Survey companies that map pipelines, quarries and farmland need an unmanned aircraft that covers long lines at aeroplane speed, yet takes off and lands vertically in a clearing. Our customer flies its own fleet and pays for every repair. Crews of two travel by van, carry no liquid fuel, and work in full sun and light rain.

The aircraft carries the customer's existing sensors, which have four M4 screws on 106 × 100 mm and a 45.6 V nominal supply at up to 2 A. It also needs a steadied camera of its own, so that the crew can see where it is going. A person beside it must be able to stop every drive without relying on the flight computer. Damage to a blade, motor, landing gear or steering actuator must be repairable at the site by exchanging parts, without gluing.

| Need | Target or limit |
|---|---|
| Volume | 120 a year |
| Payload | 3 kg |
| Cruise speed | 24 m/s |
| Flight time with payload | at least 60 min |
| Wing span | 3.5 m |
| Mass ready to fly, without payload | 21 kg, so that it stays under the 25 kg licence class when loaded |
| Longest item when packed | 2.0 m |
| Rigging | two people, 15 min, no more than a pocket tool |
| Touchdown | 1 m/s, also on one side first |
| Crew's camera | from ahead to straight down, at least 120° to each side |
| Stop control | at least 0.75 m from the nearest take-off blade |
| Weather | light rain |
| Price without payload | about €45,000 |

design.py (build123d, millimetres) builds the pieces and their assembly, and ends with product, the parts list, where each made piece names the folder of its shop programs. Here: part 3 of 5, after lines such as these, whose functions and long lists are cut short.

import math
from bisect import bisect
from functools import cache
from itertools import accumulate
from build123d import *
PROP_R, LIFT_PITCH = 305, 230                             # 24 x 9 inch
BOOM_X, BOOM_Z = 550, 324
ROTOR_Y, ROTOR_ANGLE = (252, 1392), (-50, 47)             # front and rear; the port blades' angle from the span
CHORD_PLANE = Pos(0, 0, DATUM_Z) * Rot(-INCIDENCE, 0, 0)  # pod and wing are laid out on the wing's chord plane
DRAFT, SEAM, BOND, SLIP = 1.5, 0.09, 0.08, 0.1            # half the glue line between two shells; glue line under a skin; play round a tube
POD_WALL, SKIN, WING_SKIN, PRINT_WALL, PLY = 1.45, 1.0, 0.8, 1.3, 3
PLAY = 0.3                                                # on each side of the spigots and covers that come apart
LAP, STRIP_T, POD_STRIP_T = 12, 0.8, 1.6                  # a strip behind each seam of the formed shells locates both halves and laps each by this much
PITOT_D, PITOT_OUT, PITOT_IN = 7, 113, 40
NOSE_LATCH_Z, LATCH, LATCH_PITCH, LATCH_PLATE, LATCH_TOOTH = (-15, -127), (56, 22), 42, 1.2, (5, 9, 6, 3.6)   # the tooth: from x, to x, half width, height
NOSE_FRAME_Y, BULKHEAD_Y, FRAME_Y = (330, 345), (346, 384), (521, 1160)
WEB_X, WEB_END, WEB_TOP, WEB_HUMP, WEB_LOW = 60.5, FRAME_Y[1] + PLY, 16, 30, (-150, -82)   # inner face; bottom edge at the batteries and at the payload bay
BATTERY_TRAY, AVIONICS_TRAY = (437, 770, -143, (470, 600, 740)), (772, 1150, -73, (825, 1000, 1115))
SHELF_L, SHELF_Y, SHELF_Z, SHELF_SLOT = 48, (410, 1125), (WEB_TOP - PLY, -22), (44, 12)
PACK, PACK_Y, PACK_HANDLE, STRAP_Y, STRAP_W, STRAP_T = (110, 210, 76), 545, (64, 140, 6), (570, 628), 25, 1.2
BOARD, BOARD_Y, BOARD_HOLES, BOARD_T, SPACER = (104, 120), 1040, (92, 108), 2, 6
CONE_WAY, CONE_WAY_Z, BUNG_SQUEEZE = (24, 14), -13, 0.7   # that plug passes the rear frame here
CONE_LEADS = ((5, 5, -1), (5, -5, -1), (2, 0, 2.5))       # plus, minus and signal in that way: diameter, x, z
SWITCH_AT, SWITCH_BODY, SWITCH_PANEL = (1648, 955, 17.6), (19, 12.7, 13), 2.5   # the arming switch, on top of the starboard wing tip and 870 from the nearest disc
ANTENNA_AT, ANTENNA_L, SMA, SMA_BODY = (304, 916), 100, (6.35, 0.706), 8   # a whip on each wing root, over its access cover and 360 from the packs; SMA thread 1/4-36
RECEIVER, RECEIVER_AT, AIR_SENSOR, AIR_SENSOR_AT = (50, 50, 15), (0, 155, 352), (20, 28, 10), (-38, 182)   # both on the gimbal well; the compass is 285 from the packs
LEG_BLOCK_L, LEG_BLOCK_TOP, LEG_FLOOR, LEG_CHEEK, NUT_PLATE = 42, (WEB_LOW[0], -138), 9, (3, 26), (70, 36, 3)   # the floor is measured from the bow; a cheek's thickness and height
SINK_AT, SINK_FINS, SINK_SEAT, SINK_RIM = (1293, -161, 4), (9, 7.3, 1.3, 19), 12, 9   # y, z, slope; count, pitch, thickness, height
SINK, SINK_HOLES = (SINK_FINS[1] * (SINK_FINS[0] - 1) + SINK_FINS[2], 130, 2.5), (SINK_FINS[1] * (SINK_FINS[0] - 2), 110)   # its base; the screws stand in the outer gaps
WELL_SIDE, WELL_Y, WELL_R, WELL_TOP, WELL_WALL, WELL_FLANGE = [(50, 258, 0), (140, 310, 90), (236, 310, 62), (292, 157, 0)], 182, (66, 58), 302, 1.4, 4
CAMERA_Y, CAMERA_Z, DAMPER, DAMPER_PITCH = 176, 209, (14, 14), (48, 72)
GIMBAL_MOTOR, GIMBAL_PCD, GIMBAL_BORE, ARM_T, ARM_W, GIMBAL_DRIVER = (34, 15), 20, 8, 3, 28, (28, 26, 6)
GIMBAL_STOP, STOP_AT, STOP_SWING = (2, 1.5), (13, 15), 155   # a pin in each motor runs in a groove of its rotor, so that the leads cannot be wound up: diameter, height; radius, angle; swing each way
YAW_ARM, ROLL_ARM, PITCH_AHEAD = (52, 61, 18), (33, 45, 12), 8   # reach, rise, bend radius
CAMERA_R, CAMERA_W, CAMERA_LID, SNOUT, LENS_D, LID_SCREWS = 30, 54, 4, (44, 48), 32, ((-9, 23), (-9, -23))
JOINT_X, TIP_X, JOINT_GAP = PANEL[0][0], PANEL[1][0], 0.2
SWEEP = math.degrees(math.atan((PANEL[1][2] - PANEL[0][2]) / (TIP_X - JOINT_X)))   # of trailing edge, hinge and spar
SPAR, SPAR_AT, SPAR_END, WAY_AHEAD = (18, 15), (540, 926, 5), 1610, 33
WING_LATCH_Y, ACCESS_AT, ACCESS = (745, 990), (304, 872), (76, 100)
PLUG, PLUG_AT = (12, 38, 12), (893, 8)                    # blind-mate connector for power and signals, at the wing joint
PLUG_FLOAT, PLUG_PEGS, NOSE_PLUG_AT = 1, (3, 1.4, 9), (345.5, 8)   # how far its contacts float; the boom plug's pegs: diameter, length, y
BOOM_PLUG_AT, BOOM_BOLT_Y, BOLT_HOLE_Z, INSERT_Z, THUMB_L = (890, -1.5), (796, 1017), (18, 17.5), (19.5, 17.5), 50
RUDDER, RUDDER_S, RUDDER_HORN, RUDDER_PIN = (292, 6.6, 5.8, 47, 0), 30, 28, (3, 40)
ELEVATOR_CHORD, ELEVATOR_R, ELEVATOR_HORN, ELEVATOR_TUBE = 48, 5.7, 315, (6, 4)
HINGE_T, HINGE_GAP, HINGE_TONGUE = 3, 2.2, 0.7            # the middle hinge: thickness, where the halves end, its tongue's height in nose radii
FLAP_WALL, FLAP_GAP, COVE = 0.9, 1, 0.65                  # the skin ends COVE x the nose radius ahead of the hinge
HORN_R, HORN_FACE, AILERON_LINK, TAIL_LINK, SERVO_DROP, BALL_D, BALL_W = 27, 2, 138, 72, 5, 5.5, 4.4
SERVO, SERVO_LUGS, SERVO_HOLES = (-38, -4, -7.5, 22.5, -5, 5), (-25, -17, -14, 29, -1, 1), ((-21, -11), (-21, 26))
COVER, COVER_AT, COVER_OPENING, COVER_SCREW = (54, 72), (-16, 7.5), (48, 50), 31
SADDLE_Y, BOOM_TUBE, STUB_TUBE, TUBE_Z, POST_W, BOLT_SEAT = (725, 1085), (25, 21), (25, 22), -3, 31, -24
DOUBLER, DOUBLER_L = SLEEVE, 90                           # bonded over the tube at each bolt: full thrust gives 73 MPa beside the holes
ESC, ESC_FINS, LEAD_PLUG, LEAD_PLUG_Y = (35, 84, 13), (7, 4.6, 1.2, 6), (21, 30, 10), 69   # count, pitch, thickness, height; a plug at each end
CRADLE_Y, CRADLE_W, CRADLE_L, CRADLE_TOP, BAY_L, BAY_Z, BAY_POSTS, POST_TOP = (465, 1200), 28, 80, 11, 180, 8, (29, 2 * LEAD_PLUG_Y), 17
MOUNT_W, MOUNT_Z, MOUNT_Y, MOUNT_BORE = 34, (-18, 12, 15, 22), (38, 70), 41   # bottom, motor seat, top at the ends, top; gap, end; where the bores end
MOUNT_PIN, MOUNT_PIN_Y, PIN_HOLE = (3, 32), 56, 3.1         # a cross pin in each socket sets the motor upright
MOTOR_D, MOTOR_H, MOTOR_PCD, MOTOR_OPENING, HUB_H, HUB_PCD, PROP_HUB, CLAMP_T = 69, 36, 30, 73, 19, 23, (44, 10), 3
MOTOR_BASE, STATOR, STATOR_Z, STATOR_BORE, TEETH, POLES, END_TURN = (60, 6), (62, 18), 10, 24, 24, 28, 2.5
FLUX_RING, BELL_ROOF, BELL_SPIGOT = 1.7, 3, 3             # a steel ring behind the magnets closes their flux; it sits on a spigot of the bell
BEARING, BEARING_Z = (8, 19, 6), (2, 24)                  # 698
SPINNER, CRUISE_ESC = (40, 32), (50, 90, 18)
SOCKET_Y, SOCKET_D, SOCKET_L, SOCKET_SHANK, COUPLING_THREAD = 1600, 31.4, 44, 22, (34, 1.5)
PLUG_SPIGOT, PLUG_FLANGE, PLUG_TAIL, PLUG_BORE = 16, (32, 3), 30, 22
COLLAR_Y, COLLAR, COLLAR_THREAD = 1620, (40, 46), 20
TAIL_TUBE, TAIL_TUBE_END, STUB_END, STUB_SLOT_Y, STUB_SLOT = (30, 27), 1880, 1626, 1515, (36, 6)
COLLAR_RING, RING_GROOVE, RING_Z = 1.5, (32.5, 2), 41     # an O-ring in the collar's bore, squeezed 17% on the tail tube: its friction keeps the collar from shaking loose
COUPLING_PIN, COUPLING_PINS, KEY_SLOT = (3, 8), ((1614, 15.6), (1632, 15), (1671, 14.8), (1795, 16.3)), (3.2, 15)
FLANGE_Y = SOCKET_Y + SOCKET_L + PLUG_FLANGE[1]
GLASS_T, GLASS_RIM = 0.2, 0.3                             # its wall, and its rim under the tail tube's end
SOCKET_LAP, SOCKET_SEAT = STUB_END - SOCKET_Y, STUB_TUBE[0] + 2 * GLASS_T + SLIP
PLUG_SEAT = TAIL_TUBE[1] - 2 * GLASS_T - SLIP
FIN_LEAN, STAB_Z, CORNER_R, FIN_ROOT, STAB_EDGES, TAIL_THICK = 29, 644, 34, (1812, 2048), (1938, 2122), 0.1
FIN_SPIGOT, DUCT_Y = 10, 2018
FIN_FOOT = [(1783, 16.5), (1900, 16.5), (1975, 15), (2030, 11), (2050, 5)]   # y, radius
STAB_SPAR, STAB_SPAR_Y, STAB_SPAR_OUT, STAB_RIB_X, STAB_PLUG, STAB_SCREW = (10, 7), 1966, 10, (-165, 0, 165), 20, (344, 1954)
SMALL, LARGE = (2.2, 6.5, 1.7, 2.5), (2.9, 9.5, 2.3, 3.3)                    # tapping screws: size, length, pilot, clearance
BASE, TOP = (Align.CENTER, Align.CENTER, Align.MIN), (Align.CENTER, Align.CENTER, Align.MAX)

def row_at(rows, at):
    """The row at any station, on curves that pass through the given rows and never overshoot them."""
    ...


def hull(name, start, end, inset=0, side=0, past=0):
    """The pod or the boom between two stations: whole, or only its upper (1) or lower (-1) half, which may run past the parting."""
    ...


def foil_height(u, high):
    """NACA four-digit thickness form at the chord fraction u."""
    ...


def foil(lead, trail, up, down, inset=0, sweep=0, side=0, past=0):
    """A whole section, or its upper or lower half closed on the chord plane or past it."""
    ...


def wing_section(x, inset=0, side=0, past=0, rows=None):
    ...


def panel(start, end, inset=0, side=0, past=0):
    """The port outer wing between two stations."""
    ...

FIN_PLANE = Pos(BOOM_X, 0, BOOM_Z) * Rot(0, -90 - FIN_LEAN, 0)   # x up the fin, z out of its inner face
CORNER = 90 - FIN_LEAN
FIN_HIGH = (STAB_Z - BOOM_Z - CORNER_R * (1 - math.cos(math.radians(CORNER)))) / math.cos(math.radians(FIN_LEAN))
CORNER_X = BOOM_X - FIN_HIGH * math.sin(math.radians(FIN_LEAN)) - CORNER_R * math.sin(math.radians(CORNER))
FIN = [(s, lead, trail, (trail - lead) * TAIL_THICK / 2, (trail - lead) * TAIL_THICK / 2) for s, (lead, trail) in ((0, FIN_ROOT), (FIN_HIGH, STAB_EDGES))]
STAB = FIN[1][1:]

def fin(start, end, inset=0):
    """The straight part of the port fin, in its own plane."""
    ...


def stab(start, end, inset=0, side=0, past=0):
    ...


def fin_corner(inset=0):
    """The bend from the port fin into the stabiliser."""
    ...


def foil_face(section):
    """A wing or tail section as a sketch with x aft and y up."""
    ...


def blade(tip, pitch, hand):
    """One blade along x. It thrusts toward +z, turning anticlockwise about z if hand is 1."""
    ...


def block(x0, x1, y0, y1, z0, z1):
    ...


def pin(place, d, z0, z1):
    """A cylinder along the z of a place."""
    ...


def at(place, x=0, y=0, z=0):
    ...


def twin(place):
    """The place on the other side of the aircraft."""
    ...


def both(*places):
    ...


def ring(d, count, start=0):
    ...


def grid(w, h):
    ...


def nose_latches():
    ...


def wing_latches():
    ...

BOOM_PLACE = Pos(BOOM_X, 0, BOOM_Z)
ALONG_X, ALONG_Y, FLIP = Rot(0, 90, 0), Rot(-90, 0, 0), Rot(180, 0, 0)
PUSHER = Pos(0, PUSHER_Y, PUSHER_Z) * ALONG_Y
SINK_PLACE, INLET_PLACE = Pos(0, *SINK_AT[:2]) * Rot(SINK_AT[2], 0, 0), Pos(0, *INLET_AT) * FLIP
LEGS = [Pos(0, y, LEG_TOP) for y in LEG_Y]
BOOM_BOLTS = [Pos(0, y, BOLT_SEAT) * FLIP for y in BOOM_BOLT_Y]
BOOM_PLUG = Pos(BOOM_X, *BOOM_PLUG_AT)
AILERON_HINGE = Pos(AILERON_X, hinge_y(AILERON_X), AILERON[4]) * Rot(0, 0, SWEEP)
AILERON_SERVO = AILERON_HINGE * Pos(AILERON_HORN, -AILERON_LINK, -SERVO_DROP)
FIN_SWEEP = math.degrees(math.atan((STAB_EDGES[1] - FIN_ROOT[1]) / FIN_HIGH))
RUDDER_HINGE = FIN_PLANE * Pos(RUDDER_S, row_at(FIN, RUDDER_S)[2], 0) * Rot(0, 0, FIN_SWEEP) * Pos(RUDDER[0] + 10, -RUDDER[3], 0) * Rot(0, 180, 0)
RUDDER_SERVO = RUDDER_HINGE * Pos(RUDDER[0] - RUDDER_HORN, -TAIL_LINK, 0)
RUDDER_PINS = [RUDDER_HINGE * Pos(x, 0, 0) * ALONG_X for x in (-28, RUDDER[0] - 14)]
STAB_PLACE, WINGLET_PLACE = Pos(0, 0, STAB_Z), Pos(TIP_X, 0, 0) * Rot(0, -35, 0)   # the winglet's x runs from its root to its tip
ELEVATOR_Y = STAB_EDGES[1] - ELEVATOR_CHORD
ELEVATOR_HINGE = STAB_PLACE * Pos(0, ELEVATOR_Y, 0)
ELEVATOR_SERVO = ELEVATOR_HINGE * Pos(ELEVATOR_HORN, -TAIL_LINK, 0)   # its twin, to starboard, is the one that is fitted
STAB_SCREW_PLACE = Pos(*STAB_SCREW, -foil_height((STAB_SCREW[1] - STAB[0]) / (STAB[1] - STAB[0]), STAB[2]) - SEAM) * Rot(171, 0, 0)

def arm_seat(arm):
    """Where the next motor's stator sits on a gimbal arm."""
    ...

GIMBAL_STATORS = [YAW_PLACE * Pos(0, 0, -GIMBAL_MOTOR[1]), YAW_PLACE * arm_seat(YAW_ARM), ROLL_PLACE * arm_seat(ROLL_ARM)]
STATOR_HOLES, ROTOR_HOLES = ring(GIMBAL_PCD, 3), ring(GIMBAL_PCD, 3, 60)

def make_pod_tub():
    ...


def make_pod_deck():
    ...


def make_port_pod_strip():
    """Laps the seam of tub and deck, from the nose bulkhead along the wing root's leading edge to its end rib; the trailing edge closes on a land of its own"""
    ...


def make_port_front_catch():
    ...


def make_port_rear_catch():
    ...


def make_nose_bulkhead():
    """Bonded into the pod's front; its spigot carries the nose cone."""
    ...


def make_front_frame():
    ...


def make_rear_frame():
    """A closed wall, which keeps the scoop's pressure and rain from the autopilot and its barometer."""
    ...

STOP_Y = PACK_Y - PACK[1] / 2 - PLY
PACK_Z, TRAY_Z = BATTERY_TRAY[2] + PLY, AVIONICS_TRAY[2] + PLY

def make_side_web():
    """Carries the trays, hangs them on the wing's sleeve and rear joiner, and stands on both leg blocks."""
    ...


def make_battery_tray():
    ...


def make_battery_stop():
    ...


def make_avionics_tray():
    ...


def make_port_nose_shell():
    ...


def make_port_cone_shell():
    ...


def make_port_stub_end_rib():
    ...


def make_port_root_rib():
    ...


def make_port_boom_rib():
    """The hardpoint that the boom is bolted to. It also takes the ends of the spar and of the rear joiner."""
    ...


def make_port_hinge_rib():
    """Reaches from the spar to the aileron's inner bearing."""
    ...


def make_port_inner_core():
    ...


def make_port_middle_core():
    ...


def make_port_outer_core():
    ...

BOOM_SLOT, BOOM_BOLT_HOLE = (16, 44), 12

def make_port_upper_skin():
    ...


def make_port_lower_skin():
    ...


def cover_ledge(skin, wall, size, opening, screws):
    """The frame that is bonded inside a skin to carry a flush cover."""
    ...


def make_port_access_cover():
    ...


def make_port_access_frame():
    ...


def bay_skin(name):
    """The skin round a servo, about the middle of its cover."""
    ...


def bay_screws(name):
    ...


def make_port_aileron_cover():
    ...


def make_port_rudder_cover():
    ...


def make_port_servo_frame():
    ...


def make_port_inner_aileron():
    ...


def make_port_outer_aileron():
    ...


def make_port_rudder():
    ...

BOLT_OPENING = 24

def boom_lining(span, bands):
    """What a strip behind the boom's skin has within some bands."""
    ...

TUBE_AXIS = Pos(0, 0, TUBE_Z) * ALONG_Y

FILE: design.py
WING_ON_BOOM = BOOM_PLACE.inverse() * CHORD_PLANE

@cache
def make_port_saddle():
    """Fairs the boom into the wing's underside, with a lip down into the shell on each side. Its posts are bonded round the tube's doublers and take the two thumb screws."""
    y0, y1 = SADDLE_Y
    plug = WING_ON_BOOM * BOOM_PLUG
    posts = [block(-POST_W / 2, POST_W / 2, y - 14, y + 14, -40, 40) for y in BOOM_BOLT_Y] + [block(-30, 30, y - 14, y + 14, 9, 40) for y in BOOM_BOLT_Y]
    posts += [plug * block(-30, 30, -14, 14, -30, -PLUG[2])]
    with BuildPart() as saddle:
        add(Pos(0, 0, SEAM) * hull("boom", y0, y1, 0, 1))
        add(hull("boom", y0 - 2, y1 + 2, 1.6, 1), mode=Mode.SUBTRACT)
        add(boom_lining(SADDLE_Y, block(-50, 50, y0, y1, -LAP, 3)))
        for post in posts:
            add(post & hull("boom", y0, y1, SKIN + BOND))
        add(WING_ON_BOOM * Pos(0, 0, -SEAM - 0.05) * panel(BOOM_X - 40, BOOM_X + 40, 0, -1, 30), mode=Mode.SUBTRACT)
        add([pin(Pos(0, y), BOOM_BOLT_HOLE - 0.6, 5, z) for y, z in zip(BOOM_BOLT_Y, INSERT_Z)])   # spigots that bear on the wing's rib
        add(pin(TUBE_AXIS, BOOM_TUBE[0] + 2 * SLIP, y0, y1), mode=Mode.SUBTRACT)
        add([pin(TUBE_AXIS, DOUBLER[0] + 2 * SLIP, y - DOUBLER_L / 2, y + DOUBLER_L / 2) for y in BOOM_BOLT_Y], mode=Mode.SUBTRACT)
        add([pin(plug * Pos(0, end * PLUG_PEGS[2], -PLUG[2]), PLUG_PEGS[0] + 2 * SLIP, -5, 1) for end in (1, -1)], mode=Mode.SUBTRACT)
        for p in BOOM_BOLTS:
            add([pin(p, 6.6, -60, 1), pin(p, BOLT_OPENING - 1, 0, 10)], mode=Mode.SUBTRACT)
    return saddle.part


def make_controller_cradle():
    """Bonded round the tube: a bed for a lift controller and its two plugs, two feet that carry the boom's shell, and four posts for the hatch."""
    y, floor, reach = CRADLE_Y[0], CRADLE_TOP - 4, LEAD_PLUG_Y + LEAD_PLUG[1] / 2
    with BuildPart() as cradle:
        add(block(-CRADLE_W / 2, CRADLE_W / 2, -CRADLE_L / 2, CRADLE_L / 2, -40, CRADLE_TOP))
        add(block(-30, 30, 6 - CRADLE_L / 2, CRADLE_L / 2 - 6, -50, CRADLE_TOP - 2), mode=Mode.SUBTRACT)
        add(Pos(0, -y, 0) * hull("boom", y - 45, y + 45, SKIN + BOND), mode=Mode.INTERSECT)
        with BuildSketch(Plane.XY.offset(floor)):
            Rectangle(LEAD_PLUG[0] - 4, 2 * reach)
            with GridLocations(0, BAY_POSTS[1], 1, 2):
                SlotCenterToCenter(BAY_POSTS[0], 8)
        extrude(amount=CRADLE_TOP - floor)
        add([pin(p, 6, floor, POST_TOP) for p in grid(*BAY_POSTS)])
        add([pin(p, SMALL[2], floor - 1, POST_TOP + 1) for p in grid(*BAY_POSTS)], mode=Mode.SUBTRACT)
        add(pin(TUBE_AXIS, BOOM_TUBE[0] + 2 * SLIP, -BAY_L, BAY_L), mode=Mode.SUBTRACT)
    return cradle.part


def mount_outline(rear):
    """Side view (y, z) of a motor mount: a bridge over the motor, and a socket block for each tube."""
    (low, seat, shoulder, top), (gap, end) = MOUNT_Z, MOUNT_Y
    half = [(gap, seat), (gap, low), (end, low), (end, shoulder), (gap, top)]
    return half + ([(-y, z) for y, z in half[::-1]] if rear else [(-22, top), (-22, seat)])


def mount_bores(rear):
    """(direction along y, height) of each tube's socket."""
    return [(1, TUBE_Z), (-1, 0)][:1 + rear]


def mount_pins(rear):
    return [Pos(0, end * MOUNT_PIN_Y, z) * ALONG_X for end, z in mount_bores(rear)]


def motor_mount(rear):
    with BuildPart() as mount:
        with BuildSketch(Plane.YZ) as side:
            Polygon(*mount_outline(rear), align=None)
            fillet([v for v in side.vertices() if abs(abs(v.X) - MOUNT_Y[0]) < 0.01 and abs(v.Y - MOUNT_Z[1]) < 0.01], 7)
        extrude(amount=MOUNT_W / 2, both=True)
        for end, z in mount_bores(rear):
            with Locations(Pos(0, end * MOUNT_Y[1], z) * Rot(-90 * end, 0, 0)):
                CounterSinkHole(BOOM_TUBE[0] / 2 + SLIP / 2, BOOM_TUBE[0] / 2 + 0.55, MOUNT_Y[1] - MOUNT_BORE, 90)
        with Locations((0, 0, MOUNT_Z[3])):
            Hole(6)
            with Locations(*ring(MOTOR_PCD, 4, 45)):
                CounterSinkHole(2.25, 4.5, None, 90)
        add([pin(p, PIN_HOLE, -MOUNT_W, MOUNT_W) for p in mount_pins(rear)], mode=Mode.SUBTRACT)
    return mount.part


def make_front_motor_mount():
    return motor_mount(False)


def make_rear_motor_mount():
    return motor_mount(True)


def turned(profile, *holes):
    """A ring or a shaft from its half section, as (radius, z)."""
    with BuildPart() as piece:
        with BuildSketch(Plane.XZ):
            Polygon(*profile, align=None)
        revolve(axis=Axis.Z)
        for hole in holes:
            add(hole, mode=Mode.SUBTRACT)
    return piece.part


CROSS_PINS = [Pos(0, ROTOR_Y[0]) * mount_pins(False)[0], *(Pos(0, ROTOR_Y[1]) * Rot(0, 0, 180) * p for p in mount_pins(True))]


def coupling_pin(k, y=0):
    """The top of an upright pin, on a piece whose z runs aft from the boom's station y."""
    return ALONG_Y.inverse() * Pos(0, COUPLING_PINS[k][0] - y, COUPLING_PINS[k][1])


def pin_hole(k, y=0):
    return pin(coupling_pin(k, y), PIN_HOLE, -COUPLING_PIN[1], 3)


def make_tail_socket():
    """Bonded and pinned on the boom's end; the plug's key enters its slot, and the collar screws onto its thread."""
    with BuildPart() as slot:
        with BuildSketch(Plane.XZ), Locations((0, SOCKET_L)):
            SlotOverall(2 * KEY_SLOT[1], KEY_SLOT[0], rotation=90)
        extrude(amount=COUPLING_THREAD[0])
    bore, seat, shank, thread = (BOOM_TUBE[0] + SLIP) / 2, SOCKET_SEAT / 2, SOCKET_D / 2, COUPLING_THREAD[0] / 2
    return turned([(seat + 0.5, 0), (shank - 0.5, 0), (shank, 0.5), (shank, SOCKET_SHANK - 1.3), (thread, SOCKET_SHANK), (thread, SOCKET_L - 1.3), (thread - 1.3, SOCKET_L),
                   (bore + 0.5, SOCKET_L), (bore, SOCKET_L - 0.5), (bore, SOCKET_LAP + 1.5), (seat, SOCKET_LAP + 1), (seat, 0.5)], pin_hole(0, SOCKET_Y), slot.part)


def make_tail_plug():
    """Bonded into the tail tube; its spigot centres in the socket and the collar bears on its flange."""
    bore, spigot, flange, tail = PLUG_BORE / 2, BOOM_TUBE[0] / 2, PLUG_FLANGE[0] / 2, PLUG_SEAT / 2
    end = PLUG_FLANGE[1] + PLUG_TAIL
    return turned([(bore, -PLUG_SPIGOT), (spigot - 0.5, -PLUG_SPIGOT), (spigot, 0.5 - PLUG_SPIGOT), (spigot, 0), (flange, 0), (flange, PLUG_FLANGE[1]), (tail, PLUG_FLANGE[1]),
                   (tail, end - 0.5), (tail - 0.5, end), (bore, end)], *(pin_hole(k, SOCKET_Y + SOCKET_L) for k in (1, 2)))


def make_tail_collar():
    outer, length, thread, bore, seat = COLLAR[0] / 2, COLLAR[1], COUPLING_THREAD[0] / 2, TAIL_TUBE[0] / 2 + SLIP, FLANGE_Y - COLLAR_Y
    groove, (z0, z1) = RING_GROOVE[0] / 2, (RING_Z + end * RING_GROOVE[1] / 2 for end in (-1, 1))
    return turned([(thread, 0), (outer - 1, 0), (outer, 1), (outer, length - 4), (outer - 2, length), (bore, length), (bore, z1), (groove, z1), (groove, z0), (bore, z0),
                   (bore, seat), (thread + 0.3, seat), (thread + 0.3, COLLAR_THREAD), (thread, COLLAR_THREAD)])


def make_propeller_clamp():
    with BuildPart() as clamp:
        with BuildSketch():
            Circle(PROP_HUB[0] / 2 - 4)
            Circle(5, mode=Mode.SUBTRACT)
            with Locations(*ring(HUB_PCD, 4, 45)):
                Circle(1.7, mode=Mode.SUBTRACT)
        extrude(amount=CLAMP_T)
    return clamp.part


SPINNER_TIP = 5                                            # radius of its flat nose


def spinner_arc():
    """Radius of the ogive, which leaves the rim square to the base."""
    drop = SPINNER[0] / 2 - SPINNER_TIP
    return (drop ** 2 + (SPINNER[1] - CLAMP_T) ** 2) / (2 * drop)


def make_spinner():
    """It is also the pusher's clamp plate."""
    r, length = SPINNER[0] / 2, SPINNER[1]
    with BuildPart() as spinner:
        with BuildSketch(Plane.XZ):
            with BuildLine():
                Polyline((SPINNER_TIP, length), (0, length), (0, 0), (r, 0), (r, CLAMP_T))
                RadiusArc((r, CLAMP_T), (SPINNER_TIP, length), -spinner_arc())
            make_face()
        revolve(axis=Axis.Z)
        with Locations((0, 0, length)), Locations(*ring(HUB_PCD, 4, 45)):
            CounterBoreHole(1.7, 3, length - CLAMP_T)
    return spinner.part


# ================================================================ tail
@cache
def make_port_fin():
    """The fin with its foot on the tail tube, in its own plane."""
    hinge, foot, cover, *pins = (FIN_PLANE.inverse() * p for p in (RUDDER_HINGE, BOOM_PLACE * ALONG_Y, RUDDER_SERVO * Pos(*COVER_AT), *RUDDER_PINS))
    length, r, skin = RUDDER[0], RUDDER[1], bay_skin("rudder")
    web = Pos(0, FIN_ROOT[0] + 45, 0) * Rot(0, 0, 19) * block(40, FIN_HIGH - 10, -0.6, 0.6, -20, 20)
    with BuildPart() as tail:
        add(fin(0, FIN_HIGH))
        add(foot * turned([(0, FIN_FOOT[0][0]), *((d, y) for y, d in foot_curve()), (0, FIN_FOOT[-1][0])]))
        add(fin(12, FIN_HIGH + 1, SKIN).cut(hinge * block(-100, 400, -r - 2.5, 100, -30, 30), web), mode=Mode.SUBTRACT)
        add([pin(foot, TAIL_TUBE[0] + 2 * SLIP, FIN_FOOT[0][0] - 1, TAIL_TUBE_END), foot * turned([(0, TAIL_TUBE_END - 1), (14, TAIL_TUBE_END - 1), (14, 1950), (12, 1995), (0, 1995)])], mode=Mode.SUBTRACT)
        add([hinge * block(-FLAP_GAP, length + FLAP_GAP, -COVE * r, 100, -30, 30), pin(hinge * ALONG_X, 2 * r + 1.4, -FLAP_GAP, length + FLAP_GAP)], mode=Mode.SUBTRACT)
        add([foot * pin_hole(3), *(pin(p, RUDDER_PIN[0] + SLIP, -50, 100) for p in pins)], mode=Mode.SUBTRACT)
        with BuildSketch(cover):
            RectangleRounded(*COVER, 6)
        extrude(amount=-30, mode=Mode.SUBTRACT)
        add(cover * cover_ledge(skin, SKIN, COVER, COVER_OPENING, bay_screws("rudder")))
        add(cover * ((skin(SKIN / 2) & block(-31, 31, -40, 40, -30, 0)).cut(skin(SKIN + 0.7), block(-28, 28, -37, 37, -31, 1))))
    return tail.part


@cache
def make_port_tail_corner():
    """The bend at the fin's top: one spigot is bonded into the fin, the other between the stabiliser's skins and round 30 of its spar."""
    spigot = Solid.extrude(Face(wing_section(FIN_HIGH, SKIN + BOND, rows=FIN)), Vector(-1, -math.tan(math.radians(FIN_SWEEP)), 0) * FIN_SPIGOT)
    with BuildPart() as corner:
        add(fin_corner())
        add(STAB_PLACE * (stab(CORNER_X - STAB_PLUG, CORNER_X + 1, SKIN + BOND) & block(0, 400, STAB[0] + 4, ELEVATOR_Y - ELEVATOR_R - FLAP_GAP, -20, 20)))
        add((FIN_PLANE * (spigot & block(0, 400, STAB[0] + 4, 2200, -20, 20))).cut(RUDDER_HINGE * block(-100, 400, -RUDDER[1] - 2.5 - SLIP, 100, -30, 30)))
        add([fin_duct(), pin(RUDDER_PINS[0], RUDDER_PIN[0] + SLIP, -50, 100)], mode=Mode.SUBTRACT)
        add([pin(STAB_PLACE * Pos(0, STAB_SPAR_Y) * ALONG_X, STAB_SPAR[0] + 2 * SLIP, CORNER_X - 30, CORNER_X + STAB_SPAR_OUT), pin(ELEVATOR_HINGE * ALONG_X, ELEVATOR_TUBE[0] + 0.4, CORNER_X - 1, CORNER_X + 8),
             pin(STAB_PLACE * STAB_SCREW_PLACE, SMALL[2], -8, 0)], mode=Mode.SUBTRACT)
    return corner.part


def foot_curve():
    """The fin's foot as (y, radius)."""
    return [FIN_FOOT[0], *(row_at(FIN_FOOT, FIN_FOOT[1][0] + (FIN_FOOT[-1][0] - FIN_FOOT[1][0]) * k / 10) for k in range(11))]


def fin_duct():
    """The passage from the stabiliser round the bend into the fin."""
    bend = Pos(CORNER_X, 0, STAB_Z - CORNER_R) * Rot(0, CORNER, 0) * Pos(0, DUCT_Y, CORNER_R)
    with BuildPart() as duct:
        with BuildLine():
            Line((CORNER_X - STAB_PLUG - 2, DUCT_Y, STAB_Z), (CORNER_X, DUCT_Y, STAB_Z))
            TangentArc((CORNER_X, DUCT_Y, STAB_Z), bend.position, tangent=(1, 0, 0))
            Line(bend.position, at(bend, FIN_SPIGOT + 2))
        with BuildSketch(Plane.YZ.offset(CORNER_X - STAB_PLUG - 2)), Locations((DUCT_Y, STAB_Z)):
            Polygon((-44, -7), (0, -6.6), (40, -4.2), (40, 4.2), (0, 6.6), (-44, 7), align=None)
        sweep()
    return duct.part


STAB_SPAN, STAB_CUT = (JOINT_GAP - CORNER_X, CORNER_X - JOINT_GAP), ELEVATOR_Y - COVE * ELEVATOR_R


def stab_skin(side):
    with BuildPart() as skin:
        add(Pos(0, 0, side * SEAM) * stab(*STAB_SPAN, 0, side))
        add(stab(STAB_SPAN[0] - 2, STAB_SPAN[1] + 2, SKIN - SEAM, side), mode=Mode.SUBTRACT)
        add(block(-400, 400, STAB_CUT, 2200, -20, 20), mode=Mode.SUBTRACT)
    return skin.part


def make_upper_stabiliser_skin():
    return stab_skin(1)


ELEVATOR_WINDOW = at(twin(ELEVATOR_SERVO * Pos(*COVER_AT)))


def make_lower_stabiliser_skin():
    with BuildPart() as skin:
        add(stab_skin(-1))
        with BuildSketch(), Locations((ELEVATOR_WINDOW.X, ELEVATOR_WINDOW.Y)):
            RectangleRounded(*COVER, 6)
        extrude(amount=-20, mode=Mode.SUBTRACT)
        add([pin(p, SMALL[3], -4, 2) for p in both(STAB_SCREW_PLACE)], mode=Mode.SUBTRACT)
    return skin.part


STAB_COVE_Y, STAB_SPAR_END = ELEVATOR_Y - ELEVATOR_R - FLAP_GAP, math.floor(CORNER_X + STAB_SPAR_OUT - 0.5)


def make_stabiliser_rib():
    with BuildPart() as rib:
        with BuildSketch():
            add(foil_face(foil(*STAB, SKIN + BOND)))
            with Locations((STAB[0] + LAP, 0)):
                Rectangle(STAB_COVE_Y - PLY - STAB[0] - LAP, 40, align=(Align.MIN, Align.CENTER), mode=Mode.INTERSECT)
            with Locations((STAB_SPAR_Y, 0)):
                Circle(STAB_SPAR[0] / 2 + SLIP, mode=Mode.SUBTRACT)
            with Locations((STAB_SPAR_Y + 42, 0)):
                SlotOverall(54, 7, mode=Mode.SUBTRACT)
        extrude(amount=PLY)
    return rib.part


STAB_STRIP_L = math.floor(CORNER_X - STAB_PLUG - 1)


def make_stabiliser_strip():
    """Laps the skins' seam in one half of the leading edge"""
    with BuildPart() as strip:
        with BuildSketch(Plane.YZ):
            add(foil_face(foil(*STAB, SKIN + BOND)))
            add(foil_face(foil(*STAB, SKIN + BOND + STRIP_T)), mode=Mode.SUBTRACT)
            with Locations((STAB[0], 0)):
                Rectangle(2 * (LAP - PLAY), 40, mode=Mode.INTERSECT)
        extrude(amount=STAB_STRIP_L)
    return strip.part


def make_stabiliser_cove_spar():
    with BuildPart() as spar:
        with BuildSketch():
            Rectangle(2 * (CORNER_X - STAB_PLUG - 1), 2 * (foil_height((STAB_COVE_Y - STAB[0]) / (STAB[1] - STAB[0]), STAB[2]) - SKIN + SLIP / 2))
            Rectangle(HINGE_T + 2 * SLIP, HINGE_TONGUE * ELEVATOR_R + 2 * SLIP, mode=Mode.SUBTRACT)
        extrude(amount=PLY)
    return spar.part


# ================================================================ gimbal
PLATE_PLACE = GIMBAL_STATORS[0] * Pos(0, 0, -ARM_T)


def make_gimbal_plate():
    with BuildPart() as plate:
        with BuildSketch():
            with Locations((WELL_Y - CAMERA_Y, 0)):
                RectangleRounded(DAMPER_PITCH[1] + 14, DAMPER_PITCH[0] + 14, 7)
                with Locations(*grid(*DAMPER_PITCH[::-1])):
                    Circle(1.7, mode=Mode.SUBTRACT)
            Circle(GIMBAL_BORE / 2, mode=Mode.SUBTRACT)
            with Locations(*STATOR_HOLES):
                Circle(1.45, mode=Mode.SUBTRACT)
        extrude(amount=ARM_T)
    return plate.part


def gimbal_arm(size):
    """An angle from one motor's rotor to the next one's stator."""
    reach, rise, radius = size
    with BuildPart() as arm:
        with BuildSketch(Plane.XZ) as side:
            Polygon((0, 0), (reach + ARM_T, 0), (reach + ARM_T, rise), (reach, rise), (reach, ARM_T), (0, ARM_T), align=None)
            fillet(side.vertices().sort_by_distance((reach + ARM_T, 0))[0], radius + ARM_T)
            fillet(side.vertices().sort_by_distance((reach, ARM_T))[0], radius)
        extrude(amount=ARM_W / 2, both=True)
        for seat, holes in ((Location(), ROTOR_HOLES), (arm_seat(size) * Pos(0, 0, -ARM_T), STATOR_HOLES)):
            add(pin(seat, ARM_W, 0, ARM_T))
            add([pin(seat, GIMBAL_BORE, -1, 4), *(pin(seat * p, 2.9, -1, 4) for p in holes)], mode=Mode.SUBTRACT)
    return arm.part


def make_yaw_arm():
    return gimbal_arm(YAW_ARM)


def make_roll_arm():
    return gimbal_arm(ROLL_ARM)


def camera_outline(inset):
    with BuildSketch() as outline:
        Circle(CAMERA_R - inset)
        with Locations((SNOUT[0] / 2 - inset, 0)):
            RectangleRounded(SNOUT[0], SNOUT[1] - 2 * inset, 9 - inset)
    return outline.sketch


LENS = Pos(SNOUT[0], 0, (CAMERA_W + CAMERA_LID) / 2) * ALONG_X


def make_camera_housing():
    axis = Pos(PITCH_AHEAD, 0)
    with BuildPart() as housing:
        extrude(camera_outline(0), amount=CAMERA_W)
        chamfer(housing.edges().group_by(Axis.Z)[0], 2.5)
        add(pin(LENS, LENS_D + 6, -6, 5))
        with BuildSketch(Plane.XY.offset(ARM_T)):
            add(camera_outline(2))
            with Locations(*LID_SCREWS):
                Rectangle(6, 10, mode=Mode.SUBTRACT)
        extrude(amount=CAMERA_W, mode=Mode.SUBTRACT)
        with Locations((-16, 0, ARM_T), (20, 0, ARM_T)):  # seats for the module
            Box(3, 30, 9, align=BASE)
        add([pin(LENS, LENS_D - 4, -5, 6), pin(LENS, LENS_D + 0.2, 2, 6), pin(axis, GIMBAL_BORE, -1, 4), *(pin(axis * p, 2.9, -1, 4) for p in ROTOR_HOLES)], mode=Mode.SUBTRACT)
        add([pin(Pos(*p, CAMERA_W), SMALL[2], -7, 1) for p in LID_SCREWS], mode=Mode.SUBTRACT)
    return housing.part


def make_camera_lid():
    with BuildPart() as lid:
        extrude(camera_outline(0), amount=CAMERA_LID)
        chamfer(lid.edges().group_by(Axis.Z)[-1], 2.5)
        with Locations((0, 0, CAMERA_LID)), Locations(*LID_SCREWS):
            CounterBoreHole(SMALL[3] / 2, 2.4, 2.5)
    return lid.part


# ================================================================ the starboard pieces that mirror the port ones
def make_starboard_front_catch():
    return mirror(make_port_front_catch(), Plane.YZ)


def make_starboard_rear_catch():
    return mirror(make_port_rear_catch(), Plane.YZ)


def make_starboard_stub_end_rib():
    return mirror(make_port_stub_end_rib(), Plane.YZ)


def make_starboard_root_rib():
    return mirror(make_port_root_rib(), Plane.YZ)


def make_starboard_boom_rib():
    return mirror(make_port_boom_rib(), Plane.YZ)


def make_starboard_hinge_rib():
    return mirror(make_port_hinge_rib(), Plane.YZ)


def make_starboard_inner_core():
    return mirror(make_port_inner_core(), Plane.YZ)


def make_starboard_middle_core():
    return mirror(make_port_middle_core(), Plane.YZ)


def make_starboard_outer_core():
    return mirror(make_port_outer_core(), Plane.YZ).fix()


def make_starboard_upper_skin():
    return mirror(make_port_upper_skin(), Plane.YZ)


def make_starboard_lower_skin():
    return mirror(make_port_lower_skin(), Plane.YZ)


def make_starboard_pod_strip():
    return mirror(make_port_pod_strip(), Plane.YZ)


def make_starboard_access_cover():
    return mirror(make_port_access_cover(), Plane.YZ)


def make_starboard_access_frame():
    return mirror(make_port_access_frame(), Plane.YZ)


def make_starboard_aileron_cover():
    return mirror(make_port_aileron_cover(), Plane.YZ)


def make_starboard_rudder_cover():
    return mirror(make_port_rudder_cover(), Plane.YZ)


def make_starboard_servo_frame():
    return mirror(make_port_servo_frame(), Plane.YZ)


def make_starboard_inner_aileron():
    return mirror(make_port_inner_aileron(), Plane.YZ)


def make_starboard_outer_aileron():
    return mirror(make_port_outer_aileron(), Plane.YZ)


def make_starboard_rudder():
    return mirror(make_port_rudder(), Plane.YZ)


def make_starboard_saddle():
    return mirror(make_port_saddle(), Plane.YZ)


def make_starboard_fin():
    return mirror(make_port_fin(), Plane.YZ)


def make_starboard_tail_corner():
    return mirror(make_port_tail_corner(), Plane.YZ)


def make_starboard_nose_shell():
    return mirror(make_port_nose_shell(), Plane.YZ)


def make_starboard_cone_shell():
    return mirror(make_port_cone_shell(), Plane.YZ)


# ================================================================ bought parts
def button_screw(d, length, head, high):
    """ISO 7380."""
    with BuildPart() as screw:
        add(turned([(0, -length), (0.38 * d, -length), (d / 2, 0.12 * d - length), (d / 2, 0), (head / 2, 0), (head / 2, 0.15 * high), (0.45 * head, 0.4 * high), (0.33 * head, 0.8 * high),
                    (0.22 * head, high), (0, high)]))
        with BuildSketch(Plane.XY.offset(high)):
            RegularPolygon(0.3 * d, 6, major_radius=False)
        extrude(amount=-0.6 * high, mode=Mode.SUBTRACT)
    return screw.part


def cap_screw(d, length, head):
    """ISO 4762."""
    with BuildPart() as screw:
        add(turned([(0, -length), (0.38 * d, -length), (d / 2, 0.12 * d - length), (d / 2, 0), (head / 2, 0), (head / 2, 0.9 * d), (0.45 * head, d), (0, d)]))
        with BuildSketch(Plane.XY.offset(d)):
            RegularPolygon(0.42 * d, 6, major_radius=False)
        extrude(amount=-0.55 * d, mode=Mode.SUBTRACT)
    return screw.part


def countersunk_screw(d, length):
    """ISO 10642."""
    with BuildPart() as screw:
        add(turned([(0, -length), (0.4 * d, -length), (d / 2, 0.1 * d - length), (d / 2, -0.62 * d), (1.12 * d, 0), (0, 0)]))
        with BuildSketch():
            RegularPolygon(0.31 * d, 6, major_radius=False)
        extrude(amount=-0.44 * d, mode=Mode.SUBTRACT)
    return screw.part


def tapping_screw(size, head, high):
    d, length = size[:2]
    with BuildPart() as screw:
        add(turned([(0, -length), (0.1 * d, -length), (d / 2, 0.8 * d - length), (d / 2, 0), (head / 2, 0), (head / 2, 0.58 * high), (0.33 * head, high), (0, high)]))
        with BuildSketch(Plane.XY.offset(high)):
            Rectangle(d, d / 5)
            Rectangle(d / 5, d)
        extrude(amount=-high / 2, mode=Mode.SUBTRACT)
    return screw.part


def tube(size, z0, z1, *holes):
    return turned([(size[1] / 2, z0), (size[0] / 2, z0), (size[0] / 2, z1), (size[1] / 2, z1)], *holes)


def dowel(d, length):
    """ISO 2338."""
    return turned([(0, 0), (0.4 * d, 0), (d / 2, 0.1 * d), (d / 2, length - 0.1 * d), (0.4 * d, length), (0, length)])


def make_lock_nut():
    """ISO 10511 M3."""
    with BuildPart() as nut:
        with BuildSketch():
            RegularPolygon(2.75, 6, major_radius=False)
        extrude(amount=2.6)
        Cylinder(2.7, 4, align=BASE)
        Cylinder(1.5, 4, align=BASE, mode=Mode.SUBTRACT)
    return nut.part


def make_thumb_screw():
    with BuildPart() as screw:
        add(turned([(0, -THUMB_L), (2.4, -THUMB_L), (3, 0.6 - THUMB_L), (3, 0), (6, 0), (6, 5), (10, 5), (10, 10), (9, 11), (0, 11)]))
        with PolarLocations(10.6, 18):
            Cylinder(1.2, 12, align=BASE, mode=Mode.SUBTRACT)
    return screw.part


# The outrunner's insides
def make_motor_base():
    with BuildPart() as base:
        add(turned([(BEARING[1] / 2, 0), (MOTOR_BASE[0] / 2, 0), (MOTOR_BASE[0] / 2, MOTOR_BASE[1]), (STATOR_BORE / 2, MOTOR_BASE[1]), (STATOR_BORE / 2, BEARING_Z[1] + BEARING[2]),
                    (BEARING[1] / 2, BEARING_Z[1] + BEARING[2]), (BEARING[1] / 2, BEARING_Z[1]), (8, BEARING_Z[1]), (8, BEARING_Z[0] + BEARING[2]), (BEARING[1] / 2, BEARING_Z[0] + BEARING[2])]))
        with Locations(*ring(MOTOR_PCD, 4, 45)):
            Cylinder(2, MOTOR_BASE[1], align=BASE, mode=Mode.SUBTRACT)
        with PolarLocations(23.5, 8, 22.5):
            Cylinder(3.5, MOTOR_BASE[1], align=BASE, mode=Mode.SUBTRACT)
    return base.part


def make_motor_stator():
    with BuildPart() as stator:
        with BuildSketch(Plane.XY.offset(STATOR_Z)):
            Circle(STATOR[0] / 2)
            Circle(STATOR[0] / 2 - 1.5, mode=Mode.SUBTRACT)
            with PolarLocations(STATOR[0] / 2, TEETH, 180 / TEETH):
                Rectangle(5, 1.6, mode=Mode.SUBTRACT)
            with PolarLocations(24, TEETH):
                Rectangle(12, 2.4)
            Circle(20)
            Circle(STATOR_BORE / 2, mode=Mode.SUBTRACT)
        extrude(amount=STATOR[1])
    return stator.part


def make_motor_winding():
    """The coils' end turns over one face of the stator."""
    with BuildPart() as winding:
        with BuildSketch():
            with PolarLocations(24.5, TEETH):
                Rectangle(9, 4.8)
            Circle(20.5)
            Circle(19, mode=Mode.SUBTRACT)
        extrude(amount=END_TURN)
    return winding.part


def make_motor_bell():
    """The rotor with its shaft, propeller hub and pilot."""
    r, seat, roof, face = MOTOR_D / 2, MOTOR_D / 2 - FLUX_RING, MOTOR_H - BELL_ROOF, MOTOR_H + HUB_H
    with BuildPart() as bell:
        add(turned([(0, 0.5), (5.5, 0.5), (5.5, BEARING_Z[0]), (BEARING[0] / 2, BEARING_Z[0]), (BEARING[0] / 2, BEARING_Z[1] + BEARING[2]), (5.5, BEARING_Z[1] + BEARING[2]), (5.5, roof), (seat - 1.5, roof),
                    (seat - 1.5, roof - BELL_SPIGOT), (seat, roof - BELL_SPIGOT), (seat, roof), (r, roof), (r, MOTOR_H - 2), (r - 2, MOTOR_H), (18, MOTOR_H), (18, face), (4.95, face), (4.95, face + 9.5), (0, face + 9.5)]))
        with Locations((0, 0, MOTOR_H)), PolarLocations(25.5, 10):
            Cylinder(4.5, 8, mode=Mode.SUBTRACT)
        with Locations((0, 0, face)), Locations(*ring(HUB_PCD, 4, 45)):
            Hole(1.5, 10)
    return bell.part


def make_motor_flux_ring():
    return tube((MOTOR_D, MOTOR_D - 2 * FLUX_RING), MOTOR_BASE[1] + 1, MOTOR_H - BELL_ROOF)


def make_motor_magnets():
    with BuildPart() as magnets:
        add(tube((MOTOR_D - 2 * FLUX_RING, STATOR[0] + 0.8), STATOR_Z, STATOR_Z + STATOR[1]))
        with Locations((0, 0, STATOR_Z)), PolarLocations(STATOR[0] / 2, POLES):
            Box(3, 1.2, STATOR[1], align=BASE, mode=Mode.SUBTRACT)
    return magnets.part


def propeller(tip, pitch, hand):
    with BuildPart() as prop:
        Cylinder(PROP_HUB[0] / 2, PROP_HUB[1])
        add([blade(tip, pitch, hand), Rot(0, 0, 180) * blade(tip, pitch, hand)])
        Hole(5)
        with Locations(*ring(HUB_PCD, 4, 45)):
            Hole(1.6)
    return prop.part


def module(size, corner=3):
    """A cased electronic unit, standing on z = 0."""
    with BuildPart() as case:
        with BuildSketch():
            RectangleRounded(*size[:2], corner)
        extrude(amount=size[2])
        chamfer(case.edges().group_by(Axis.Z)[-1], corner / 3)
    return case.part


def make_battery_pack():
    """Its carrying strap lies in a hollow of its top."""
    with BuildPart() as pack:
        add(module(PACK))
        with BuildSketch(Plane.XY.offset(PACK[2])):
            RectangleRounded(*PACK_HANDLE[:2], 12)
        extrude(amount=-PACK_HANDLE[2], mode=Mode.SUBTRACT)
        with Locations((0, 0, PACK[2] - 0.5)):
            Box(20, PACK_HANDLE[1] + 2, 1.5, align=TOP)
    return pack.part


def strap(w, h):
    """A loop round w x h, about y."""
    with BuildPart() as loop:
        with BuildSketch(Plane.XZ):
            RectangleRounded(w + 2 * STRAP_T, h + 2 * STRAP_T, STRAP_T)
            Rectangle(w, h, mode=Mode.SUBTRACT)
        extrude(amount=STRAP_W / 2, both=True)
    return loop.part


def plug_pair(size, foot=None):
    """Two mated halves, which part at y = 0."""
    with BuildPart() as pair:
        add(module(size, 2))
        with Locations((0, 0, size[2])):
            Box(size[0], 0.6, 2, mode=Mode.SUBTRACT)
        if foot:
            with Locations((0, size[1] / 4)):
                Box(*foot, PLY, align=TOP)
    return pair.part

def finned(size, corner, fins):
    """A cased unit with cooling fins along y on its top."""
    count, pitch, thick, high = fins
    with BuildPart() as case:
        add(module(size, corner))
        with Locations((0, 0, size[2])), GridLocations(pitch, 0, count, 1):
            Box(thick, size[1] - corner, high, align=BASE)
    return case.part


def make_antenna_socket():
    """A right-angle SMA bulkhead socket; z = 0 is the outside of the skin."""
    with BuildPart() as socket:
        with Locations((0, 0, -POD_WALL - BOND)):
            Box(SMA_BODY, SMA_BODY, SMA_BODY, align=TOP)
        add(pin(Location(), SMA[0], -POD_WALL - 1, 6))
    return socket.part


def make_antenna():
    return turned([(0, 7), (SMA[0] / 2, 7), (SMA[0] / 2, 0), (5, 0), (5, 16), (3.5, 20), (2.5, ANTENNA_L - 1.5), (1.5, ANTENNA_L), (0, ANTENNA_L)])


def make_rocker_switch():
    with BuildPart() as switch:
        Box(*SWITCH_BODY, align=TOP)
        Box(21, 15, 2, align=BASE)
        with BuildSketch(Plane.XZ):
            Polygon((-7.8, 2), (8.3, 2), (8.3, 3), (7, 5.1), (0, 3.2), (-7.8, 3), align=None)
        extrude(amount=5, both=True)
        with BuildSketch(Plane.XZ), Locations((0, -SWITCH_PANEL - SLIP)):  # the sprung barbs at its ends
            Trapezoid(SWITCH_BODY[0] + 1.6, 5, 80, align=(Align.CENTER, Align.MIN), rotation=180)
        extrude(amount=3, both=True)
    return switch.part


def make_switch_boot():
    with BuildPart() as boot:
        add(module((24, 18, 6.5), 2))
        Box(21.4, 15.4, 5.5, align=BASE, mode=Mode.SUBTRACT)
    return boot.part


def wing_connector(male, pegs=False):
    """One half of a blind-mate connector, with its lead-in."""
    with BuildPart() as half:
        Box(*PLUG, align=TOP)
        with BuildSketch():
            RectangleRounded(*((7, 30) if male else (7.4, 30.4)), 2)
        extrude(amount=5 if male else -5.5, mode=Mode.ADD if male else Mode.SUBTRACT)
        face = half.faces().sort_by(Axis.Z)[-1]
        chamfer((face.outer_wire() if male else face.inner_wires()[0]).edges(), PLUG_FLOAT)
        if pegs:
            with Locations((0, 0, -PLUG[2])), GridLocations(0, 2 * PLUG_PEGS[2], 1, 2):
                Cylinder(PLUG_PEGS[0] / 2, PLUG_PEGS[1], align=TOP)
    return half.part


def tail_connector(male):
    """A flat on the nose keys the two halves to each other; a pin in each holds the flat upright."""
    r = (STUB_TUBE[1] - SLIP) / 2
    if male:
        return turned([(0, -8), (6.2, -8), (7, -7.2), (7, 2), (r, 2), (r, 16), (0, 16)], pin_hole(1, STUB_END), block(-8, 8, -8, -5.5, -9, 2))
    return turned([(0, -16), (r, -16), (r, 0), (0, 0)], pin_hole(0, STUB_END), pin(Location(), 14.4, -8.5, 1).cut(block(-8, 8, -8, -5.7, -9, 2)))


def make_boom_tube():
    with BuildPart() as spine:
        add(TUBE_AXIS * tube(BOOM_TUBE, ROTOR_Y[0] + MOUNT_BORE, ROTOR_Y[1] - MOUNT_BORE))
        add([*(pin(p, 6.6, -60, 0) for p in BOOM_BOLTS), *(pin(p, PIN_HOLE, -20, 20) for p in CROSS_PINS[:2])], mode=Mode.SUBTRACT)
    return spine.part


def make_boom_doubler():
    return tube(DOUBLER, -DOUBLER_L / 2, DOUBLER_L / 2, pin(ALONG_Y, 6.6, -20, 20))


def make_tail_stub():
    with BuildPart() as stub_tube:
        add(ALONG_Y * tube(STUB_TUBE, ROTOR_Y[1] + MOUNT_BORE, STUB_END, pin_hole(0)))
        add(pin(CROSS_PINS[2], PIN_HOLE, -20, 20), mode=Mode.SUBTRACT)
        with BuildSketch(), Locations((0, STUB_SLOT_Y)):  # the tail's lead enters here
            SlotOverall(*STUB_SLOT, rotation=90)
        extrude(amount=BOOM_TUBE[0], mode=Mode.SUBTRACT)
    return stub_tube.part


def make_stub_sleeve():
    return tube((STUB_TUBE[0] + 2 * GLASS_T, STUB_TUBE[0] + SLIP / 2), 0, SOCKET_LAP, pin_hole(0, SOCKET_Y))


def make_plug_sleeve():
    """Its end is turned out over the plug's flange."""
    bore, outside, rim = TAIL_TUBE[1] / 2 - GLASS_T, (TAIL_TUBE[1] - SLIP / 2) / 2, TAIL_TUBE[0] / 2
    return turned([(bore, 0), (rim, 0), (rim, GLASS_RIM), (outside, GLASS_RIM), (outside, PLUG_TAIL), (bore, PLUG_TAIL)], pin_hole(2, FLANGE_Y))


def make_slot_grommet():
    """Lines the slot in the tail stub."""
    outside, bore = STUB_TUBE
    with BuildPart() as grommet:
        for grow, radial in ((0, (outside + 1, bore - 1)), (3, (outside + 1.6, outside))):
            with BuildSketch() as outline:
                SlotOverall(*(size + grow for size in STUB_SLOT), rotation=90)
                SlotOverall(*(size - 1.6 for size in STUB_SLOT), rotation=90, mode=Mode.SUBTRACT)
            add(extrude(outline.sketch, amount=outside, mode=Mode.PRIVATE) & ALONG_Y * tube(radial, -STUB_SLOT[0], STUB_SLOT[0]))
    return grommet.part


def make_lead_bung():
    """Closes the rear frame round the tail cone's leads; at its free size"""
    with BuildPart() as bung:
        with BuildSketch(Plane.XZ):
            RectangleRounded(*(size + 2 * BUNG_SQUEEZE for size in CONE_WAY), 2 + BUNG_SQUEEZE)
            for d, x, z in CONE_LEADS:
                with Locations((x, z)):
                    Circle(d / 2, mode=Mode.SUBTRACT)
        extrude(amount=PLY, both=True)
    return bung.part


def make_pitot():
    with BuildPart() as probe:
        add(turned([(0.8, -PITOT_OUT), (2, 1.5 - PITOT_OUT), (PITOT_D / 2, 8 - PITOT_OUT), (PITOT_D / 2, PITOT_IN), (0, PITOT_IN), (0, 30 - PITOT_OUT), (0.8, 30 - PITOT_OUT)]))
        with Locations((0, 0, 40 - PITOT_OUT)), PolarLocations(PITOT_D / 2, 4):  # static ports
            Cylinder(0.5, 3, rotation=(0, 90, 0), mode=Mode.SUBTRACT)
    return probe.part


def latch_plate(end):
    """The half of a latch's footprint on one side of the seam."""
    with BuildPart() as plate:
        with BuildSketch(), Locations((end * (LATCH[0] + 1) / 4, 0)):
            RectangleRounded((LATCH[0] - 1) / 2, LATCH[1], 3)
        extrude(amount=LATCH_PLATE)
        with Locations((end * LATCH_PITCH / 2, 0)):
            Hole(LARGE[3] / 2, 2)
    return plate.part


def make_draw_latch():
    """The pod's half, shut: its over-centre lever reaches across the seam and draws the keeper by its tooth."""
    low = LATCH_PLATE + SLIP
    with BuildPart() as latch:
        add(latch_plate(-1))
        with BuildSketch(Plane.XZ):
            Polygon((-16, LATCH_PLATE), (-1, LATCH_PLATE), (-1, low), (16, low), (16, 3), (8, 5.5), (-13, 5.5), (-16, 4), align=None)
        extrude(amount=LATCH[1] / 2 - 2, both=True)
        with Locations((-8, 0, 5.5)):
            Box(1, LATCH[1], 4, mode=Mode.SUBTRACT)
        add(block(LATCH_TOOTH[0] - 2, LATCH_TOOTH[1], -LATCH_TOOTH[2] - PLAY, LATCH_TOOTH[2] + PLAY, 0, LATCH_TOOTH[3] + PLAY), mode=Mode.SUBTRACT)
    return latch.part


def make_latch_keeper():
    with BuildPart() as keeper:
        add([latch_plate(1), block(*LATCH_TOOTH[:2], -LATCH_TOOTH[2], LATCH_TOOTH[2], 0, LATCH_TOOTH[3])])
    return keeper.part


def make_servo_case():
    with BuildPart() as case:
        add([block(*SERVO), block(*SERVO_LUGS)])
        add([pin(ALONG_X, 6.1, SERVO[1] - 6, 0), *(pin(Pos(*p), SMALL[3], -2, 2) for p in SERVO_HOLES)], mode=Mode.SUBTRACT)
    return case.part


def make_servo_arm():
    with BuildPart() as arm:
        with BuildSketch(Plane.YZ):
            Circle(4.2)
            Polygon((-4, 0), (-3, -HORN_R), (3, -HORN_R), (4, 0), align=None)
            with Locations((0, -HORN_R)):
                Circle(3.4)
                Circle(1.5, mode=Mode.SUBTRACT)
        extrude(amount=HORN_FACE, both=True)
        add(pin(ALONG_X, 6, SERVO[1] - 5.9, 0))
    return arm.part


def make_link_ball():
    with BuildPart() as ball:
        Cylinder(2.25, BALL_W)
        Sphere(BALL_D / 2)
        Box(BALL_D + 1, BALL_D + 1, BALL_W, mode=Mode.INTERSECT)
        Hole(1.55)
    return ball.part


def pushrod(length):
    """Two ball sockets on a rod, along y."""
    with BuildPart() as rod:
        add(pin(ALONG_Y, 2.5, 0, length))
        for end in (Location(), Pos(0, length) * Rot(0, 0, 180)):
            add([pin(end * ALONG_X, 9, -1.5, 1.5), end * block(-1.5, 1.5, 0, 16, -2.2, 2.2)])
            with Locations(end):
                Sphere(BALL_D / 2 + 0.04, mode=Mode.SUBTRACT)
    return rod.part


def make_gimbal_stator():
    with BuildPart() as stator:
        add(turned([(5.05, 0), (GIMBAL_MOTOR[0] / 2, 0), (GIMBAL_MOTOR[0] / 2, 4), (14, 4), (14, 10.5), (5.05, 10.5)]))
        with Locations((0, 0, 4.5)), PolarLocations(12, 12):
            Box(6, 1.5, 7, align=BASE, mode=Mode.SUBTRACT)
        add([pin(p, 2.5, 0, 4) for p in STATOR_HOLES], mode=Mode.SUBTRACT)
        with Locations((0, 0, 10.5)), PolarLocations(STOP_AT[0], 1, STOP_AT[1]):
            Cylinder(GIMBAL_STOP[0] / 2, GIMBAL_STOP[1], align=BASE)
    return stator.part


def make_gimbal_rotor():
    r, high = GIMBAL_MOTOR[0] / 2, GIMBAL_MOTOR[1]
    with BuildPart() as rotor:
        add(turned([(GIMBAL_BORE / 2, 0.5), (5, 0.5), (5, 10.6), (14.4, 10.6), (14.4, 4.4), (r, 4.4), (r, high), (GIMBAL_BORE / 2, high)]))
        add([pin(p, 2.5, high - 4, high) for p in ROTOR_HOLES], mode=Mode.SUBTRACT)
        with BuildSketch(Plane.XY.offset(10.6)):
            with BuildLine(mode=Mode.PRIVATE) as swing:
                CenterArc((0, 0), STOP_AT[0], STOP_AT[1] - STOP_SWING, 2 * STOP_SWING)
            SlotArc(swing.edge(), GIMBAL_STOP[0] + 2 * SLIP)
        extrude(amount=GIMBAL_STOP[1] + SLIP, mode=Mode.SUBTRACT)
    return rotor.part


def make_damper():
    """A hollow silicone ball with a stud above z = 0 and a tapped hole in its foot. Four of 1.2 N/mm hang the gimbal at 18 Hz, so a tenth of the rotors' 65 Hz gets through."""
    r, high = DAMPER[0] / 2, DAMPER[1]
    return turned([(0, 4), (1.5, 4), (1.5, 0), (r - 2, 0), (r - 2, -1.5), (r, -4), (r, -7), (r - 2, 4.5 - high), (r - 2, -high), (1.5, -high), (1.5, 4 - high),
                   (r - 3.2, 4 - high), (r - 0.7, -6.8), (r - 0.7, -4.2), (r - 2.5, -2), (0, -2)])


def make_cable_bush():
    """Pressed into a plate from z = 0."""
    r = GIMBAL_BORE / 2
    return turned([(r - 0.7, -ARM_T), (r, -ARM_T), (r, 0), (r + 1, 0), (r + 1, 0.5), (r - 0.7, 0.5)])


def make_camera_module():
    with BuildPart() as camera:
        add([block(-18, 24, -14, 14, ARM_T + 9, CAMERA_W - 8), pin(LENS, 24, -22, -4)])
    return camera.part


# ================================================================ where the pieces stand
BOOMS = both(BOOM_PLACE)
MOTORS = [*(boom * Pos(0, y, MOUNT_Z[1]) * FLIP for boom in BOOMS for y in ROTOR_Y), PUSHER]   # port front and rear, starboard front and rear, pusher
ROTORS = [motor * Rot(0, 0, angle) for motor, angle in zip(MOTORS, (-ROTOR_ANGLE[0], -ROTOR_ANGLE[1], *ROTOR_ANGLE, 90))]
HUBS = [rotor * Pos(0, 0, MOTOR_H + HUB_H + PROP_HUB[1]) for rotor in ROTORS]
PROPELLERS = [hub * Pos(0, 0, -PROP_HUB[1] / 2) * FLIP for hub in HUBS]
HINGES = [*both(CHORD_PLANE * AILERON_HINGE, RUDDER_HINGE), ELEVATOR_HINGE]                    # port aileron and rudder, starboard aileron and rudder, elevator
SERVOS = [*both(CHORD_PLANE * AILERON_SERVO, RUDDER_SERVO), twin(ELEVATOR_SERVO)]
SERVO_HAND, BAYS = (1, 1, -1, -1, -1), ("aileron", "rudder", "aileron", "rudder", "elevator")
COVERS = [servo * Pos(hand * COVER_AT[0], COVER_AT[1]) for servo, hand in zip(SERVOS, SERVO_HAND)]
LINK_RUN = {"aileron": (AILERON_LINK, SERVO_DROP), "rudder": (TAIL_LINK, 0), "elevator": (TAIL_LINK, 0)}
# The faces that the link balls are screwed to: on the servo's arm, then on the horn
LINK_SEATS = [servo * Pos(hand * HORN_FACE, y, z - HORN_R) * Rot(0, 90 * hand, 0) for servo, hand, bay in zip(SERVOS, SERVO_HAND, BAYS) for y, z in ((0, 0), LINK_RUN[bay])]
RODS = [servo * Pos(hand * (HORN_FACE + BALL_W / 2), 0, -HORN_R) * Rot(math.degrees(math.atan2(*LINK_RUN[bay][::-1])), 0, 0) for servo, hand, bay in zip(SERVOS, SERVO_HAND, BAYS)]
ACCESS_PLACES = both(CHORD_PLANE * Pos(*ACCESS_AT))
WING_SOCKETS = both(CHORD_PLANE * Pos(JOINT_X + JOINT_GAP, *PLUG_AT) * ALONG_X)
BOOM_SOCKETS = both(CHORD_PLANE * BOOM_PLUG * FLIP)
BOARD_PLACE = CHORD_PLANE * Pos(0, BOARD_Y, TRAY_Z + SPACER)
SHELVES = [CHORD_PLANE * Pos(0, y, z + PLY) for y, z in zip(SHELF_Y, SHELF_Z)]
SWITCH_PLACE = twin(CHORD_PLANE * Pos(*SWITCH_AT))
NUT_PLATES = [leg * Pos(0, 0, LEG_FLOOR) for leg in LEGS]
AIR_SENSOR_PLACE = Pos(*AIR_SENSOR_AT, WELL_TOP + WELL_WALL)
CRADLES = [boom * Pos(0, y) for boom in BOOMS for y in CRADLE_Y]
SINK_TOP = CHORD_PLANE * SINK_PLACE * Pos(0, 0, SINK_SEAT + SINK[2])
GIMBAL_BOX = Pos(0, CAMERA_Y + 33, WELL_TOP - DAMPER[1])
SPAR_L = round((SPAR_END - SPAR_AT[0]) / math.cos(math.radians(SWEEP)) - 0.5)


def upright(x):
    """A plywood rib or web whose middle lies at x."""
    return Pos(x - PLY / 2, 0, 0) * Plane.YZ.location


def across(y, z=0):
    """A plywood frame whose front face lies at y."""
    return Pos(0, y + PLY, z) * Plane.XZ.location


def wing_pair(x):
    return [CHORD_PLANE * upright(side * x) for side in (1, -1)]


@cache
def latches():
    """Each with its x pointing away from the pod."""
    turn = Rot(0, 0, 180)
    return [CHORD_PLANE * p for p in (*(p * turn for p in nose_latches()), *map(twin, nose_latches()), *wing_latches(), *(twin(p) * turn for p in wing_latches()))]


if __name__ == "__main__":
    pod = CHORD_PLANE
    small_screw, large_screw = tapping_screw(SMALL, 4.2, 1.83), tapping_screw(LARGE, 5.5, 2.41)
    m4_screw, m4_insert, m3_insert = button_screw(4, 10, 7.6, 2.2), tube((5, 4), -8, 0), tube((4, 3), -4, 0)
    plug, socket, lead_plug = wing_connector(True), wing_connector(False), plug_pair(LEAD_PLUG)
    lift_props = {hand: propeller(PROP_R, LIFT_PITCH, hand) for hand in (1, -1)}

    def copies_at(piece, places):
        return [place * piece for place in places]

    assembly = Compound(children=[
        pod * make_pod_tub(),  # Pod tub-1
        pod * make_pod_deck(),  # Pod deck-1
        pod * make_port_pod_strip(),  # Port pod strip-1
        pod * make_starboard_pod_strip(),  # Starboard pod strip-1
        pod * make_nose_bulkhead(),  # Nose bulkhead-1
        pod * across(FRAME_Y[0]) * make_front_frame(),  # Front frame-1
        pod * across(FRAME_Y[1]) * make_rear_frame(),  # Rear frame-1
        *copies_at(make_side_web(), wing_pair(WEB_X + PLY / 2)),  # Side web
        pod * Pos(0, 0, BATTERY_TRAY[2]) * make_battery_tray(),  # Battery tray-1
        pod * across(STOP_Y, PACK_Z) * make_battery_stop(),  # Battery stop-1
        pod * Pos(0, 0, AVIONICS_TRAY[2]) * make_avionics_tray(),  # Avionics tray-1
